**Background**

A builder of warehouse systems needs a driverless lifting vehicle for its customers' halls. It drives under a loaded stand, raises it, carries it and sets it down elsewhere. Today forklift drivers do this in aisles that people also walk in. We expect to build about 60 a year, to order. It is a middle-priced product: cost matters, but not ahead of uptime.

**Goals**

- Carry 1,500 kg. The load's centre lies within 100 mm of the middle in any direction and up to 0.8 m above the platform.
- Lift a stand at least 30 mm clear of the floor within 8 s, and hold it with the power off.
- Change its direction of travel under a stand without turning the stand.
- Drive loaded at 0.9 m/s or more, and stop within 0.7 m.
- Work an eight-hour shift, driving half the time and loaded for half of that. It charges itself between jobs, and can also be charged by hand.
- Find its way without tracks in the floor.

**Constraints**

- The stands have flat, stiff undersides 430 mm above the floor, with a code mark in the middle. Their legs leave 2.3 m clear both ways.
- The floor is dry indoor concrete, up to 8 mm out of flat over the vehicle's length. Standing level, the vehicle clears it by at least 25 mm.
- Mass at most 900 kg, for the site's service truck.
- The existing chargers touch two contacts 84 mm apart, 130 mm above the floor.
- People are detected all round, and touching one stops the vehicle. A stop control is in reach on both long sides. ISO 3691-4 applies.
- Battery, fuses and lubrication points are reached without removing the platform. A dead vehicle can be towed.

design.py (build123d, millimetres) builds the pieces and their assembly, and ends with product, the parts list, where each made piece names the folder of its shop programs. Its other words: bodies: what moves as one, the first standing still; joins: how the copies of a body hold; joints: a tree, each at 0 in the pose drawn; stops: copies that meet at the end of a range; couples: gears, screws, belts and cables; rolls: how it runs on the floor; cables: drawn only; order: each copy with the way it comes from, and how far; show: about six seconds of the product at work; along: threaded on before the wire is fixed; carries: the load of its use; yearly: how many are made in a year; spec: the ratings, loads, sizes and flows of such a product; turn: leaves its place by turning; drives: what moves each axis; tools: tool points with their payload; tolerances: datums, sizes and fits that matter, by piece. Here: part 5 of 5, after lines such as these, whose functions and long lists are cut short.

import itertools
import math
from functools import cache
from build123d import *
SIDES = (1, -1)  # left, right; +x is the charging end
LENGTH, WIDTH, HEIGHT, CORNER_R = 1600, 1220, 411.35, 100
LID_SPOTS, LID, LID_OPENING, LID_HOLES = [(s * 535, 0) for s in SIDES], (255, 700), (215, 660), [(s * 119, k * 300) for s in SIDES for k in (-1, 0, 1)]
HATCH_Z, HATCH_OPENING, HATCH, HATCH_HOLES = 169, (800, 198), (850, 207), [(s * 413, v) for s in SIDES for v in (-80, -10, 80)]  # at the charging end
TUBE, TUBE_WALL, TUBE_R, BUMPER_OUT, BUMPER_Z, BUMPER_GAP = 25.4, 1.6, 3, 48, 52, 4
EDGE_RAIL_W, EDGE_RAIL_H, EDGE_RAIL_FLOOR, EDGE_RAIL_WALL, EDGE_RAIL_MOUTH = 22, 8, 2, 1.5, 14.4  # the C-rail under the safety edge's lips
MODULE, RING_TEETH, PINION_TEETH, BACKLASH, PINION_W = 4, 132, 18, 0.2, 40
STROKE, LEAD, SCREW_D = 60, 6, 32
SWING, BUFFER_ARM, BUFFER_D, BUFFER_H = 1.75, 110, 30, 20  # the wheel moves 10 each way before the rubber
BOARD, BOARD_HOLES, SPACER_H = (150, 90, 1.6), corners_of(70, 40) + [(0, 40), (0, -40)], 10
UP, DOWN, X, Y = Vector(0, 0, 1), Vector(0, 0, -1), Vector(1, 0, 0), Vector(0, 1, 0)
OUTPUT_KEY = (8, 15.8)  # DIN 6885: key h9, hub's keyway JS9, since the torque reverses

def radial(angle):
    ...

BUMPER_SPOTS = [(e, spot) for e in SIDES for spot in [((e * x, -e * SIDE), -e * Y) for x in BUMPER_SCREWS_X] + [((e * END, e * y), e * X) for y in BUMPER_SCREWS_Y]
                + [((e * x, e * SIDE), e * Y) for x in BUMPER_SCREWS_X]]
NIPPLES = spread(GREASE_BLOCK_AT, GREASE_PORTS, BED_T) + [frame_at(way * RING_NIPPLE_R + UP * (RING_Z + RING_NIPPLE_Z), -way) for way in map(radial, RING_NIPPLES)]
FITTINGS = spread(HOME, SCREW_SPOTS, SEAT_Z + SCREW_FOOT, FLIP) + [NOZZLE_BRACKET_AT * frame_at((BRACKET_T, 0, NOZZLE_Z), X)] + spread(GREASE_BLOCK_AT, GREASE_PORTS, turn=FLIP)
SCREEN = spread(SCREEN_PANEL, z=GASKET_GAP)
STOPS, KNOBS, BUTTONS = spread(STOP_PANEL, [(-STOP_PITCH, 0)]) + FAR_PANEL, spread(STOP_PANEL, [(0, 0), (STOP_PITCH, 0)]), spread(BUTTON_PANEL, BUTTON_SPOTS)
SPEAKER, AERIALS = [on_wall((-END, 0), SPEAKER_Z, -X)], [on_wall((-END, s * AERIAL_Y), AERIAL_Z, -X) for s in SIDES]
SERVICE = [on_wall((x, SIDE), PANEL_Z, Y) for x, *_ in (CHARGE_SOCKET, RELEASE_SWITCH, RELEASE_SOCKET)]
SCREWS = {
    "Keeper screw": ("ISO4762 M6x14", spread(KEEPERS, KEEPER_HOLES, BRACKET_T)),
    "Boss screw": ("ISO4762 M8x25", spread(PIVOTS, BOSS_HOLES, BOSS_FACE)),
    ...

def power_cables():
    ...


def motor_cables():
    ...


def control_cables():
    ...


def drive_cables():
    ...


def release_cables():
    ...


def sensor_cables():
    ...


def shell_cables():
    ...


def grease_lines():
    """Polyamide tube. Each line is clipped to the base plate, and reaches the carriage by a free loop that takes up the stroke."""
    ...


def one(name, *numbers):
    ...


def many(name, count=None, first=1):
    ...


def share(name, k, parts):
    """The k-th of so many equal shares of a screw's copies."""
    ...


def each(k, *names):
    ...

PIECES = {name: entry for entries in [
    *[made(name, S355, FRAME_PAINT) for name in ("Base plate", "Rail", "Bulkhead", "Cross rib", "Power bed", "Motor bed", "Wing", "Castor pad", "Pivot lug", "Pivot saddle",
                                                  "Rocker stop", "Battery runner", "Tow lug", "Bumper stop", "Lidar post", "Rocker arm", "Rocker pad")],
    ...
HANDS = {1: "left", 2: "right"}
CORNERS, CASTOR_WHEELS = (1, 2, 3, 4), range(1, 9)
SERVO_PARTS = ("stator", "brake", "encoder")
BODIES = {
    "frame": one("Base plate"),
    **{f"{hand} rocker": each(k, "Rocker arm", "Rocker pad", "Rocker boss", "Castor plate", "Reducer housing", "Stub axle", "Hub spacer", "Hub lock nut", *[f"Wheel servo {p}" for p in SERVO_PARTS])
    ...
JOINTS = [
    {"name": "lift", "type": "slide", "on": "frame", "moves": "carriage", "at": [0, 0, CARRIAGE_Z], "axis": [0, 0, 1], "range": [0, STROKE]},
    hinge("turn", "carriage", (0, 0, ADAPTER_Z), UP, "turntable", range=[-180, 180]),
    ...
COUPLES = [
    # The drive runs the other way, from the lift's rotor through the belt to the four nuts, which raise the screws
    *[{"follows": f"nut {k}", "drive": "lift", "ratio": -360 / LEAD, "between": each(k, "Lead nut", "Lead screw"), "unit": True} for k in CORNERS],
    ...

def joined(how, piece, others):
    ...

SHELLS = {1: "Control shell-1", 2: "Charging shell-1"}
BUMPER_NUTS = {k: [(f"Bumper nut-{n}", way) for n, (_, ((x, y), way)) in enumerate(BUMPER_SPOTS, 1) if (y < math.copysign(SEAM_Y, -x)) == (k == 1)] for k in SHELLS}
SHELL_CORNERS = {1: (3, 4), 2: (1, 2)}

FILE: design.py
JOINS = [
    *joined("weld", "Base plate-1", [c for name in ("Rail", "Wing", "Pivot lug", "Pivot saddle", "Battery runner", "Tow lug", "Lidar post") for c in many(name, 2)]
            + many("Bulkhead", 3) + one("Cross rib") + many("Rocker stop", 4) + many("Castor guard", 4) + many("Bumper stop", 12)),
    *[j for k in HANDS for j in joined("weld", f"Rail-{k}", many("Bulkhead", 3) + one("Cross rib") + each(k, "Wing", "Castor pad", "Pivot saddle") + many("Rocker stop", 2, 2 * k - 1))],
    *[[*each(k, *pair), "weld"] for k in HANDS for pair in (("Pivot saddle", "Pivot lug"), ("Wing", "Castor pad"))],
    *joined("weld", "Bulkhead-1", many("Battery runner", 2) + many("Tow lug", 2)),
    *joined("weld", "Carriage-1", many("Carriage rib", 2) + many("End rib", 2)), *[j for k in HANDS for j in joined("weld", f"Carriage rib-{k}", many("End rib", 2))],
    *[[*each(k, "Rocker arm", "Rocker pad"), "weld"] for k in HANDS],
    *joined("weld", "Control shell-1", each(1, "Stop pocket", "Button pocket", "Screen pocket", "Side rim", "End rim", "Seam strip")),
    *joined("weld", "Charging shell-1", one("Far stop pocket") + each(2, "Side rim", "End rim", "Seam strip")), ["Deck-1", "Upper cover-1", "weld"],
    *[j for k in HANDS for j in joined("press", f"Rocker boss-{k}", many("Pivot bush", 2, 2 * k - 1))],
    *[j for k in HANDS for j in joined("press", f"Wheel hub-{k}", many("Hub bearing cup", 2, 2 * k - 1) + one("Hub seal", k))],
    *[[*each(k, "Drive shaft", "Shaft plug"), "press"] for k in HANDS],
    *[j for k in CORNERS for j in joined("press", f"Nut spindle-{k}", many("Spindle bearing inner", 2, 2 * k - 1))],
    *[j for k in CORNERS for j in joined("press", f"Spindle housing-{k}", many("Spindle bearing outer", 2, 2 * k - 1))],
    *[[f"Diffuser-{n}", shell, "glue"] for k, shell in SHELLS.items() for n in SHELL_CORNERS[k]],
    *[[*each(k, "Diffuser", "Light bar"), "glue"] for k in CORNERS], *[[*each(k, "Safety edge", "Edge rail"), "snap"] for k in HANDS],
    # Clinch nuts are squeezed in until the sheet flows into their groove
    *[[nut, shell, "press"] for k, shell in SHELLS.items() for nut, _ in BUMPER_NUTS[k]], *joined("press", "Upper cover-1", many("Lid nut", 2 * len(LID_HOLES))),
    *joined("press", "Charging shell-1", many("Hatch nut", len(HATCH_HOLES))), *joined("press", "Hatch-1", many("Insulator nut", 4)),
    *joined("press", "Adapter-1", many("Plate dowel", 2)), *joined("press", "Deck-1", many("Lidar seal", 2)), *[[plug, "Base plate-1", "snap"] for plug in many("Base plug", 4)],
    *[[*each(k, "Bumper carrier", "Bumper grommet"), "press"] for k in HANDS], ["Camera plate-1", "Camera grommet-1", "press"],
    *[[*each(k, "Rail", "Edge liner"), "glue"] for k in HANDS],
]


def put(names, way=UP, travel=400):
    return {"put": [names] if isinstance(names, str) else names, "from": [round(v, 6) for v in way], "travel": travel}


def group(name, *steps):
    return {"group": name, "steps": [{"put": steps[0]}, *steps[1:]]}


def axis_of(at):
    return Plane(at).z_dir


def drive_in(name, numbers=None, sunk=0):
    """Steps that drive screws home along their own axes."""
    size, places = SCREWS[name]
    ways = {}
    for copy in numbers or many(name):
        ways.setdefault(tuple(round(v, 6) + 0 for v in axis_of(places[int(copy.rpartition("-")[2]) - 1])), []).append(copy)
    return [put(names, way, int(size.rpartition("x")[2]) + 3 + sunk) for way, names in ways.items()]


def fit(name, places, numbers):
    """Steps that screw nipples or fittings into their ports."""
    return [put(f"{name}-{n}", axis_of(places[n - 1]), 10) for n in numbers]


def servo(name, k):
    return [f"{name} {part}-{k}" for part in (*SERVO_PARTS, "rotor")]


def lock_input(n):
    return put(f"Input set screw-{n}", axis_of(SCREWS["Input set screw"][1][n - 1]), 55)


def gearmotor(name, k, way):
    return group(f"{name} gearmotor", [f"{name} gearbox {part}-1" for part in ("housing", "output", "input")], put(servo("Axis servo", k), way, 60),
                 *drive_in("Axis servo screw", share("Axis servo screw", k, 2)), lock_input(k + 2))


def running_gear(k, out):
    first, second = 2 * k - 1, 2 * k
    return [
        group(f"boss {k}", one("Rocker boss", k), put(f"Pivot bush-{first}", out, 40), put(f"Pivot bush-{second}", -out, 40)),
        group(f"rocker {k}", one("Rocker arm", k), put(f"Rocker pad-{k}", DOWN, 200), put(f"@boss {k}", out, 80), *drive_in("Boss screw", share("Boss screw", k, 2))),
        put(f"@rocker {k}"), put(many("Thrust washer", 2, first), UP, 200), put(f"Pivot pin-{k}", out, 250), put(f"Keeper-{k}", UP, 200), *drive_in("Keeper screw", share("Keeper screw", k, 2)),
        group(f"wheel gearmotor {k}", each(k, "Reducer housing", "Reducer output", "Reducer input"), put(servo("Wheel servo", k), -out, 60),
              *drive_in("Wheel servo screw", share("Wheel servo screw", k, 2)), lock_input(k)),
        {"put": [f"@wheel gearmotor {k}"], "path": [list(-out * 112), [0, 0, 300]]}, *drive_in("Reducer screw", share("Reducer screw", k, 2)),
        put(f"Stub axle-{k}", out, 200), *drive_in("Stub screw", share("Stub screw", k, 2)),
        group(f"hub {k}", one("Wheel hub", k), put(each(first, "Hub bearing cone", "Hub bearing cup"), -out, 50), put(f"Hub seal-{k}", -out, 30)),
        put(f"@hub {k}", out, 200), put(f"Hub spacer-{k}", out, 120), put(each(second, "Hub bearing cone", "Hub bearing cup"), out, 120),
        put(f"Hub lock nut-{k}", out, 120), put(f"Drive shaft-{k}", out, 200), *drive_in("Drive shaft screw", share("Drive shaft screw", k, 2)), put(f"Shaft plug-{k}", out, 100),
        put(each(k, "Wheel centre", "Drive tyre"), out, 200), *drive_in("Wheel screw", share("Wheel screw", k, 2))]


def lift_corner(k):
    upper, lower = (each(n, "Spindle bearing inner", "Spindle bearing outer") for n in (2 * k - 1, 2 * k))
    return [
        # The upper bearing is pressed on by its inner ring, with the spindle's head on the anvil, and then into the housing by its outer ring, which stands out
        # round that head. The lower bearing goes in by both rings at once, with head and flange on a stepped anvil. No force passes through the balls.
        group(f"spindle {k}", one("Nut spindle", k), put(upper, DOWN, 70)),
        group(f"cartridge {k}", one("Spindle housing", k), put(f"@spindle {k}", UP, 100), put(lower, DOWN, 40), put(f"Spindle lock nut-{k}", DOWN, 30)),
        put(f"@cartridge {k}", UP, 200), *drive_in("Housing screw", share("Housing screw", k, 4)), put(f"Nut pulley-{k}", UP, 100),
        group(f"lead screw {k}", each(k, "Lead screw", "Lead nut") + many("Nut wiper", 2, 2 * k - 1), *fit("Grease fitting", FITTINGS, [k])),
        put(f"@lead screw {k}", UP, 250), *drive_in("Lead nut screw", share("Lead nut screw", k, 4)), put(each(k, "Spherical washer", "Conical seat"), UP, 50),
        put(f"Guide bush-{k}", UP, 150), *drive_in("Bush screw", share("Bush screw", k, 4)),
        group(f"guide {k}", one("Guide shaft", k), put(f"Stop ring-{k + 4}", DOWN, 30), put(f"Stop washer-{k}", DOWN, 30), *drive_in("Stop screw", one("Stop screw", k))),
        put(f"@guide {k}", DOWN, 320), put(f"Stop ring-{k}", UP, 100)]


def through_panel(at, parts, nut):
    return [put(parts, axis_of(at), 70), put(nut, -axis_of(at), 50)]


def shell_fittings(k):
    """What both halves of the shell take: rims, seam strip, clinch nuts, lights and a stop button."""
    return [put(each(k, "Side rim", "End rim"), UP, 40), put(f"Seam strip-{k}", SIDES[k - 1] * X, 30), *[put(nut, -way, 20) for nut, way in BUMPER_NUTS[k]],
            *[put(f"{name}-{n}", -radial(90 * n - 45), 60) for name in ("Diffuser", "Light bar") for n in SHELL_CORNERS[k]],
            *through_panel(STOPS[k - 1], each(k, "Stop button body", "Stop button head"), f"Switch ring nut-{k}")]


BUTTON_CAPS = ["Yellow button cap-1", "Red button cap-1", "Blue button cap-1", "Green button cap-1", "Yellow button cap-2"]
ORDER = [
    {"put": one("Base plate")}, put(many("Castor guard", 4)), put(many("Rail", 2)), put(many("Bulkhead", 3) + one("Cross rib")), put(many("Wing", 2)), put(many("Castor pad", 2), -X, 300),
    put(many("Pivot saddle", 2) + many("Rocker stop", 4) + many("Battery runner", 2) + many("Tow lug", 2)), put(many("Pivot lug", 2) + many("Bumper stop", 12) + many("Lidar post", 2)),
    put(many("Rocker buffer", 4) + many("Shell bracket", 4)), put(many("Bracket washer", 4), UP, 30),
    *[put(f"Edge liner-{k}", s * Y, 30) for k, s in zip(HANDS, SIDES)],
    *running_gear(1, Y), *running_gear(2, -Y),
    *[put(each(k, "Castor plate", "Castor fork") + many("Castor wheel", 2, 2 * k - 1), DOWN, 200) for k in CORNERS], *drive_in("Castor screw"),
    put(many("Wheel guard", 2)), *drive_in("Guard screw"),
    gearmotor("Lift", 1, X),
    group("lift drive", one("Motor bed"), put("@Lift gearmotor", DOWN, 130), *drive_in("Lift gearbox screw"), put("Motor pulley-1", UP, 80), *drive_in("Pulley set screw"),
          put("Jack block-1", UP, 30), *drive_in("Jack block screw")),
    # The beds are shimmed to one level on the welded frame. The power bed is screwed down as the datum, and the motor bed lies loose until the carriage is on.
    put(many("Bed shim", 8), UP, 100), put("Power bed-1"), put("@lift drive"), put(many("Bed washer", 8), UP, 30), *drive_in("Bed screw", share("Bed screw", 1, 2)),
    *[step for k in CORNERS for step in lift_corner(k)], put(many("Base plug", 4), DOWN, 20),
    group("tensioner", one("Idler slide"), put("Idler post-1", UP, 30), put(each(1, "Idler sleeve", "Idler roller"), UP, 40), *drive_in("Idler screw")),
    put("@tensioner", UP, 150), put(many("Slide washer", 2), UP, 25),
    # Longer than the carriage's girth, the belt can be changed over it once top plate, cover and limit bracket are off. It is laid round its pulleys
    {"put": one("Belt"), "in_place": "threaded"},
    put(many("Tray mount", 12)), put(one("Control tray") + many("Drive tray", 2)), *drive_in("Tray screw"),
    put(many("Servo drive", 4) + each(1, "Converter", "Safety controller", "Controller", "Router") + many("Board spacer", len(BOARD_HOLES))), *drive_in("Unit screw"), put("Interface board-1"), *drive_in("Board screw"),
    group("grease block", one("Grease block"), *fit("Grease nipple", NIPPLES, range(1, 6)), *fit("Grease fitting", FITTINGS, range(6, 11)), put("Fuse shelf-1", UP, 30), *drive_in("Grease block screw")),
    put("@grease block"), put(many("Contactor", 4) + each(1, "Precharge resistor", "Precharge relay", "Brake chopper", "Power block", "Limit bracket")),
    *[step for name in ("Power screw", "Power unit screw", "Socket contactor screw", "Fuse shelf screw", "Limit bracket screw") for step in drive_in(name)], put("Fuse box-1"), *drive_in("Fuse box screw"),
    *[step for k in HANDS for step in (group(f"limit {k}", one("Proximity switch", k), put(f"Switch nut-{k}", -X, 45)), put(f"@limit {k}", X, 40), put(f"Switch nut-{k + 2}", -X, 32))],
    put(many("Cable shelf", 2)), *drive_in("Shelf screw"), put("Cable saddle-1"), *drive_in("Saddle screw", share("Saddle screw", 1, 2)),
    group("floor camera", one("Camera stand"), put("Code camera-1", DOWN, 130), *drive_in("Camera screw", share("Camera screw", 1, 2))), put("@floor camera"), *drive_in("Stand screw"),
    gearmotor("Turn", 2, -X),
    group("rack camera", one("Camera plate"), put(["Code camera-2", "Camera grommet-1"], UP, 30), *drive_in("Camera screw", share("Camera screw", 2, 2)),
          put("Cable saddle-2", DOWN, 30), *drive_in("Saddle screw", share("Saddle screw", 2, 2))),
    group("lift table", one("Carriage"), put(many("Carriage rib", 2), DOWN, 120), put(many("End rib", 2), DOWN, 120), put("@rack camera", DOWN, 160), *drive_in("Camera plate screw"),
          put("@Turn gearmotor", DOWN, 180), *drive_in("Turn gearbox screw"), put("Proximity switch-3", UP, 80), put("Switch nut-5", UP, 60)),
    put("@lift table"), put(many("Cap washer", 8), UP, 100), *drive_in("Carriage screw"),
    # The guides have drawn the motor bed into line. Its inner screws go in through the carriage, and only then is the belt tensioned.
    *drive_in("Bed screw", share("Bed screw", 2, 2)), *drive_in("Jack screw"), *drive_in("Slide screw"), put(many("Cable bridge", 2)), *drive_in("Cable bridge screw"),
    group("slewing ring", each(1, "Slewing ring inner", "Slewing ring outer"), *fit("Grease nipple", NIPPLES, (6, 7))),
    put("@slewing ring"), *drive_in("Ring screw"), put("Pinion-1", UP, 100), put("Pinion washer-1", UP, 50), *drive_in("Pinion screw"),
    group("nozzle", one("Nozzle bracket"), *fit("Grease fitting", FITTINGS, [5])), put("@nozzle", UP, 100), *drive_in("Nozzle screw"),
    group("table hub", one("Adapter"), *drive_in("Home flag"), put("Skirt-1", DOWN, 80), *drive_in("Skirt screw")), put("@table hub"),
    put(many("Adapter washer", 12) + many("Plate dowel", 2), UP, 30), *drive_in("Adapter screw"),
    *[step for k in HANDS for step in (
        group(f"lidar {k}", one("Lidar shelf", k), put(each(k, "Lidar body", "Lidar cap"), UP, 60), *drive_in("Lidar screw", share("Lidar screw", k, 2)), put(f"Deck rest-{k}", UP, 20)),
        put(f"@lidar {k}", UP, 100))], *drive_in("Lidar shelf screw"),
    group("control shell", one("Control shell"), put(each(1, "Stop pocket", "Button pocket", "Screen pocket"), Y, 60), *shell_fittings(1),
          *[step for k, at in enumerate(KNOBS, 1) for step in through_panel(at, each(k, "Selector body", "Selector knob"), f"Switch ring nut-{k + 2}")],
          *[step for k, at in enumerate(BUTTONS, 1) for step in through_panel(at, [*each(k, "Button body", "Button centre"), BUTTON_CAPS[k - 1]], f"Button nut-{k}")],
          *[step for k, at in enumerate(AERIALS, 1) for step in through_panel(at, f"Aerial-{k}", f"Aerial nut-{k}")],
          {"put": each(1, "Screen case", "Screen glass", "Screen gasket"), "path": [list(axis_of(SCREEN[0]) * 23), [0, -80, 0]]}, put("Screen strap-1", -axis_of(SCREEN[0]), 40), *drive_in("Strap screw"),
          put("Speaker-1", -X, 40), *drive_in("Speaker screw")),
    group("charging shell", one("Charging shell"), put("Far stop pocket-1", -Y, 60), put(many("Hatch nut", len(HATCH_HOLES)), -X, 20), *shell_fittings(2),
          *[step for at, *names in zip(SERVICE, each(1, "Charge socket", "Release switch", "Release socket"), ("Charge socket nut-1", "Switch ring nut-5", "Release socket nut-1"))
            for step in through_panel(at, *names)]),
    # Each half slides on from its own side. For service it slides off the same way, under deck and top plate, and bares a wheel, two drives and an end bay; its leads part at plugs.
    put("@control shell", -Y, 1100), put("@charging shell", Y, 1100), *drive_in("Shell screw"), *drive_in("Bracket screw"),
    *[put(f"Bumper carrier-{k}", s * X, 900) for k, s in zip(HANDS, SIDES)], *[put(f"Bumper sleeve-{n}", way, 30) for n, (_, (_, way)) in enumerate(BUMPER_SPOTS, 1)],
    *[put(f"Edge rail-{k}", s * X, 900) for k, s in zip(HANDS, SIDES)], *drive_in("Bumper screw", sunk=EDGE_RAIL_H),
    *[step for k, s in zip(HANDS, SIDES) for step in (put(f"Bumper grommet-{k}", s * X, 40), put(f"Safety edge-{k}", s * X, 900))],
    group("cover", one("Deck"), put("Upper cover-1", UP, 50), put(many("Lid nut", 2 * len(LID_HOLES)), DOWN, 20)), put("@cover"), *drive_in("Deck screw"), put(many("Lidar seal", 2), UP, 60),
    put(many("Service lid", 2), UP, 30), *drive_in("Lid screw"), put("Top plate-1"), *drive_in("Plate screw"),
    put("Battery-1", X, 300), *drive_in("Battery screw"),
    group("charging plates", one("Charge insulator"), put(many("Charge contact", 2), X, 20), *drive_in("Contact screw"), put(many("Contact nut", 4), -X, 20),
          *drive_in("Terminal screw"), *[put(many(name, 2), -X, 30) for name in ("Terminal post", "Cable lug", "Terminal nut")]),
    group("hatch", one("Hatch"), put(many("Insulator nut", 4), -X, 20), put("@charging plates", X, 40), *drive_in("Insulator screw")), put("@hatch", X, 100), *drive_in("Hatch screw"),
]

product = {
    "name": "Lifting AMR, 1500 kg",
    "yearly": 60,
    "pieces": PIECES,
    "bodies": BODIES,
    "joins": JOINS,
    "joints": JOINTS,
    "couples": COUPLES,

    "stops": [{"joint": "lift", "at": 0, "between": ["Stop ring-1", "Guide bush-1"]}, {"joint": "lift", "at": STROKE, "between": ["Stop ring-5", "Power bed-1"]},
              *[{"joint": f"{hand} rocker", "at": s * SWING, "between": [f"Rocker arm-{k}", f"Rocker buffer-{2 * k - (s < 0)}"]} for k, hand in HANDS.items() for s in SIDES]],
    "drives": [
        *[{"joint": f"{hand} wheel", "by": each(k, "Wheel servo stator", "Wheel servo rotor"), "rated": 135, "peak": 270, "speed": 458, "brake": True} for k, hand in HANDS.items()],
        {"joint": "lift", "by": ["Axis servo stator-1", "Axis servo rotor-1"], "rated": 25000, "peak": 38000, "speed": 10, "brake": True},
        {"joint": "turn", "by": ["Axis servo stator-2", "Axis servo rotor-2"], "rated": 700, "peak": 1200, "speed": 18, "brake": True}],
    "tools": [{"on": "Top plate-1", "at": [0, 0, HEIGHT], "payload_kg": 1500}],
    "carries": [{"on": ["Top plate-1"], "newtons": 14715}],
    "rolls": {"along": [1, 0, 0], "wheels": [[f"{hand} wheel", f"Drive tyre-{k}"] for k, hand in HANDS.items()] + [[f"castor wheel {n}", f"Castor wheel-{n}"] for n in CASTOR_WHEELS]},
    # Rails:
    #   48 V, battery, 100 A (200 peak), switched at the battery by the right-hand selector: main fuse 150 A, contactors 1 and 2 in series, power block with a 40 A
    #   fuse for each of the four servo drives, and the brake chopper; 25 mm2, then 2 x 6 mm2. At a start contactor 1 and the precharge relay shut, 22 ohms charge the
    #   drives (13 mF, 95 % in 0.9 s), and contactor 2 shuts only once the relay's lead shows that voltage. Then the relay opens, so each contactor isolates by itself.
    #   48 V, charging, 50 A: charge contacts, contactor 3 (shut only when docked), fuse 60 A, battery; 16 mm2. The charge socket joins behind contactor 3, through
    #   contactor 4, and is dead without a plug. The charger feeds that coil by the pilot pins and the far stop button's third contact, so it charges a battery that has cut out.
    #   24 V, converter, 12.5 A, straight from the 10 A control fuse and the block's minus pole: interface board J1, and from it, each through its own resettable fuse,
    #   controller (J2), safety controller (J3), router (J4), and the logic and brakes of the left (J11) and right drives (J12). The controller feeds cameras and
    #   switches through their cables, the safety controller lidars, coils and the release key, the router the screen.
    # Each servo (wheels 30 A, 60 peak; lift and turn 25 A, limited to 35) has its own drive: an orange cable for winding (4 mm2) and brake, a green one for the encoder.
    # Safety controller, yellow cables: both stop buttons, both safety edges, both lidars; coil and mirror contact of contactor 1 and of contactor 2, which must both
    # read open before a start; and to each drive two STO channels, the safe brake line and the encoder's signals, by which it watches speed and picks the lidars' fields.
    #   A lidar stops the robot by a watched ramp of 1 m/s2, then STO and brakes; the contactors stay shut. Lift and turntable stay in STO while somebody is beside it.
    #   A stop button, an edge or a ramp that isn't kept takes torque off and shuts all four brakes at once, whatever the bus holds, and opens both contactors.
    #   After such a stop, and after a change of mode, only the blue button re-arms it, on being let go. That button and the mode selector are wired to the safety controller.
    #   While a plug is in the charge socket, both channels of its plug switch are open: all drives stay in STO, the brakes stay shut, and a reset is refused.
    #   Each lidar's cable carries its supply, its two field outputs, and the four field-select lines from the safety controller.
    #   The chopper takes what the motors give back (1.1 kJ from full speed) when the battery is full or cut off.
    # The release key puts 24 V, from the robot or from the release socket, on both wheel brakes and holds the drives in STO; a dead robot is then pushed, or towed by its lugs.
    # Controller: drives and battery by CAN, both cameras and the router by Ethernet (blue); three proximity switches, the other four buttons, the coil of
    # contactor 3 and the board's inputs J10 (grey). The board switches the corner lights (J5 to J8) and the speaker (J9). Router: lidars, screen, both aerials.
    # The five white lines carry grease, not current.
    "cables": power_cables() + control_cables() + release_cables() + shell_cables() + drive_cables() + sensor_cables() + motor_cables() + grease_lines(),
    "order": ORDER,
    # The flanks of the pinion's keyway, 8 JS9
    "tolerances": {"Pinion": {"features": [{"at": [OUTPUT_KEY[1] - 2, s * OUTPUT_KEY[0] / 2, PINION_W / 2], "place": 0.009} for s in SIDES]}},
    "show": [{"move": {"roll": 700}, "seconds": 1.5}, {"move": {"lift": STROKE}, "seconds": 1.5}, {"light": True, "seconds": 0.3}, {"move": {"turn": 90}, "seconds": 1.5},
             {"move": {"roll": 0, "turn": 0}, "seconds": 1.5}, {"move": {"lift": 0}, "seconds": 1}],
    "spec": {"size": [LENGTH + 2 * BUMPER_OUT, WIDTH + 2 * BUMPER_OUT, HEIGHT], "grams": 700000, "volts": 48, "run_hours": 8},
}
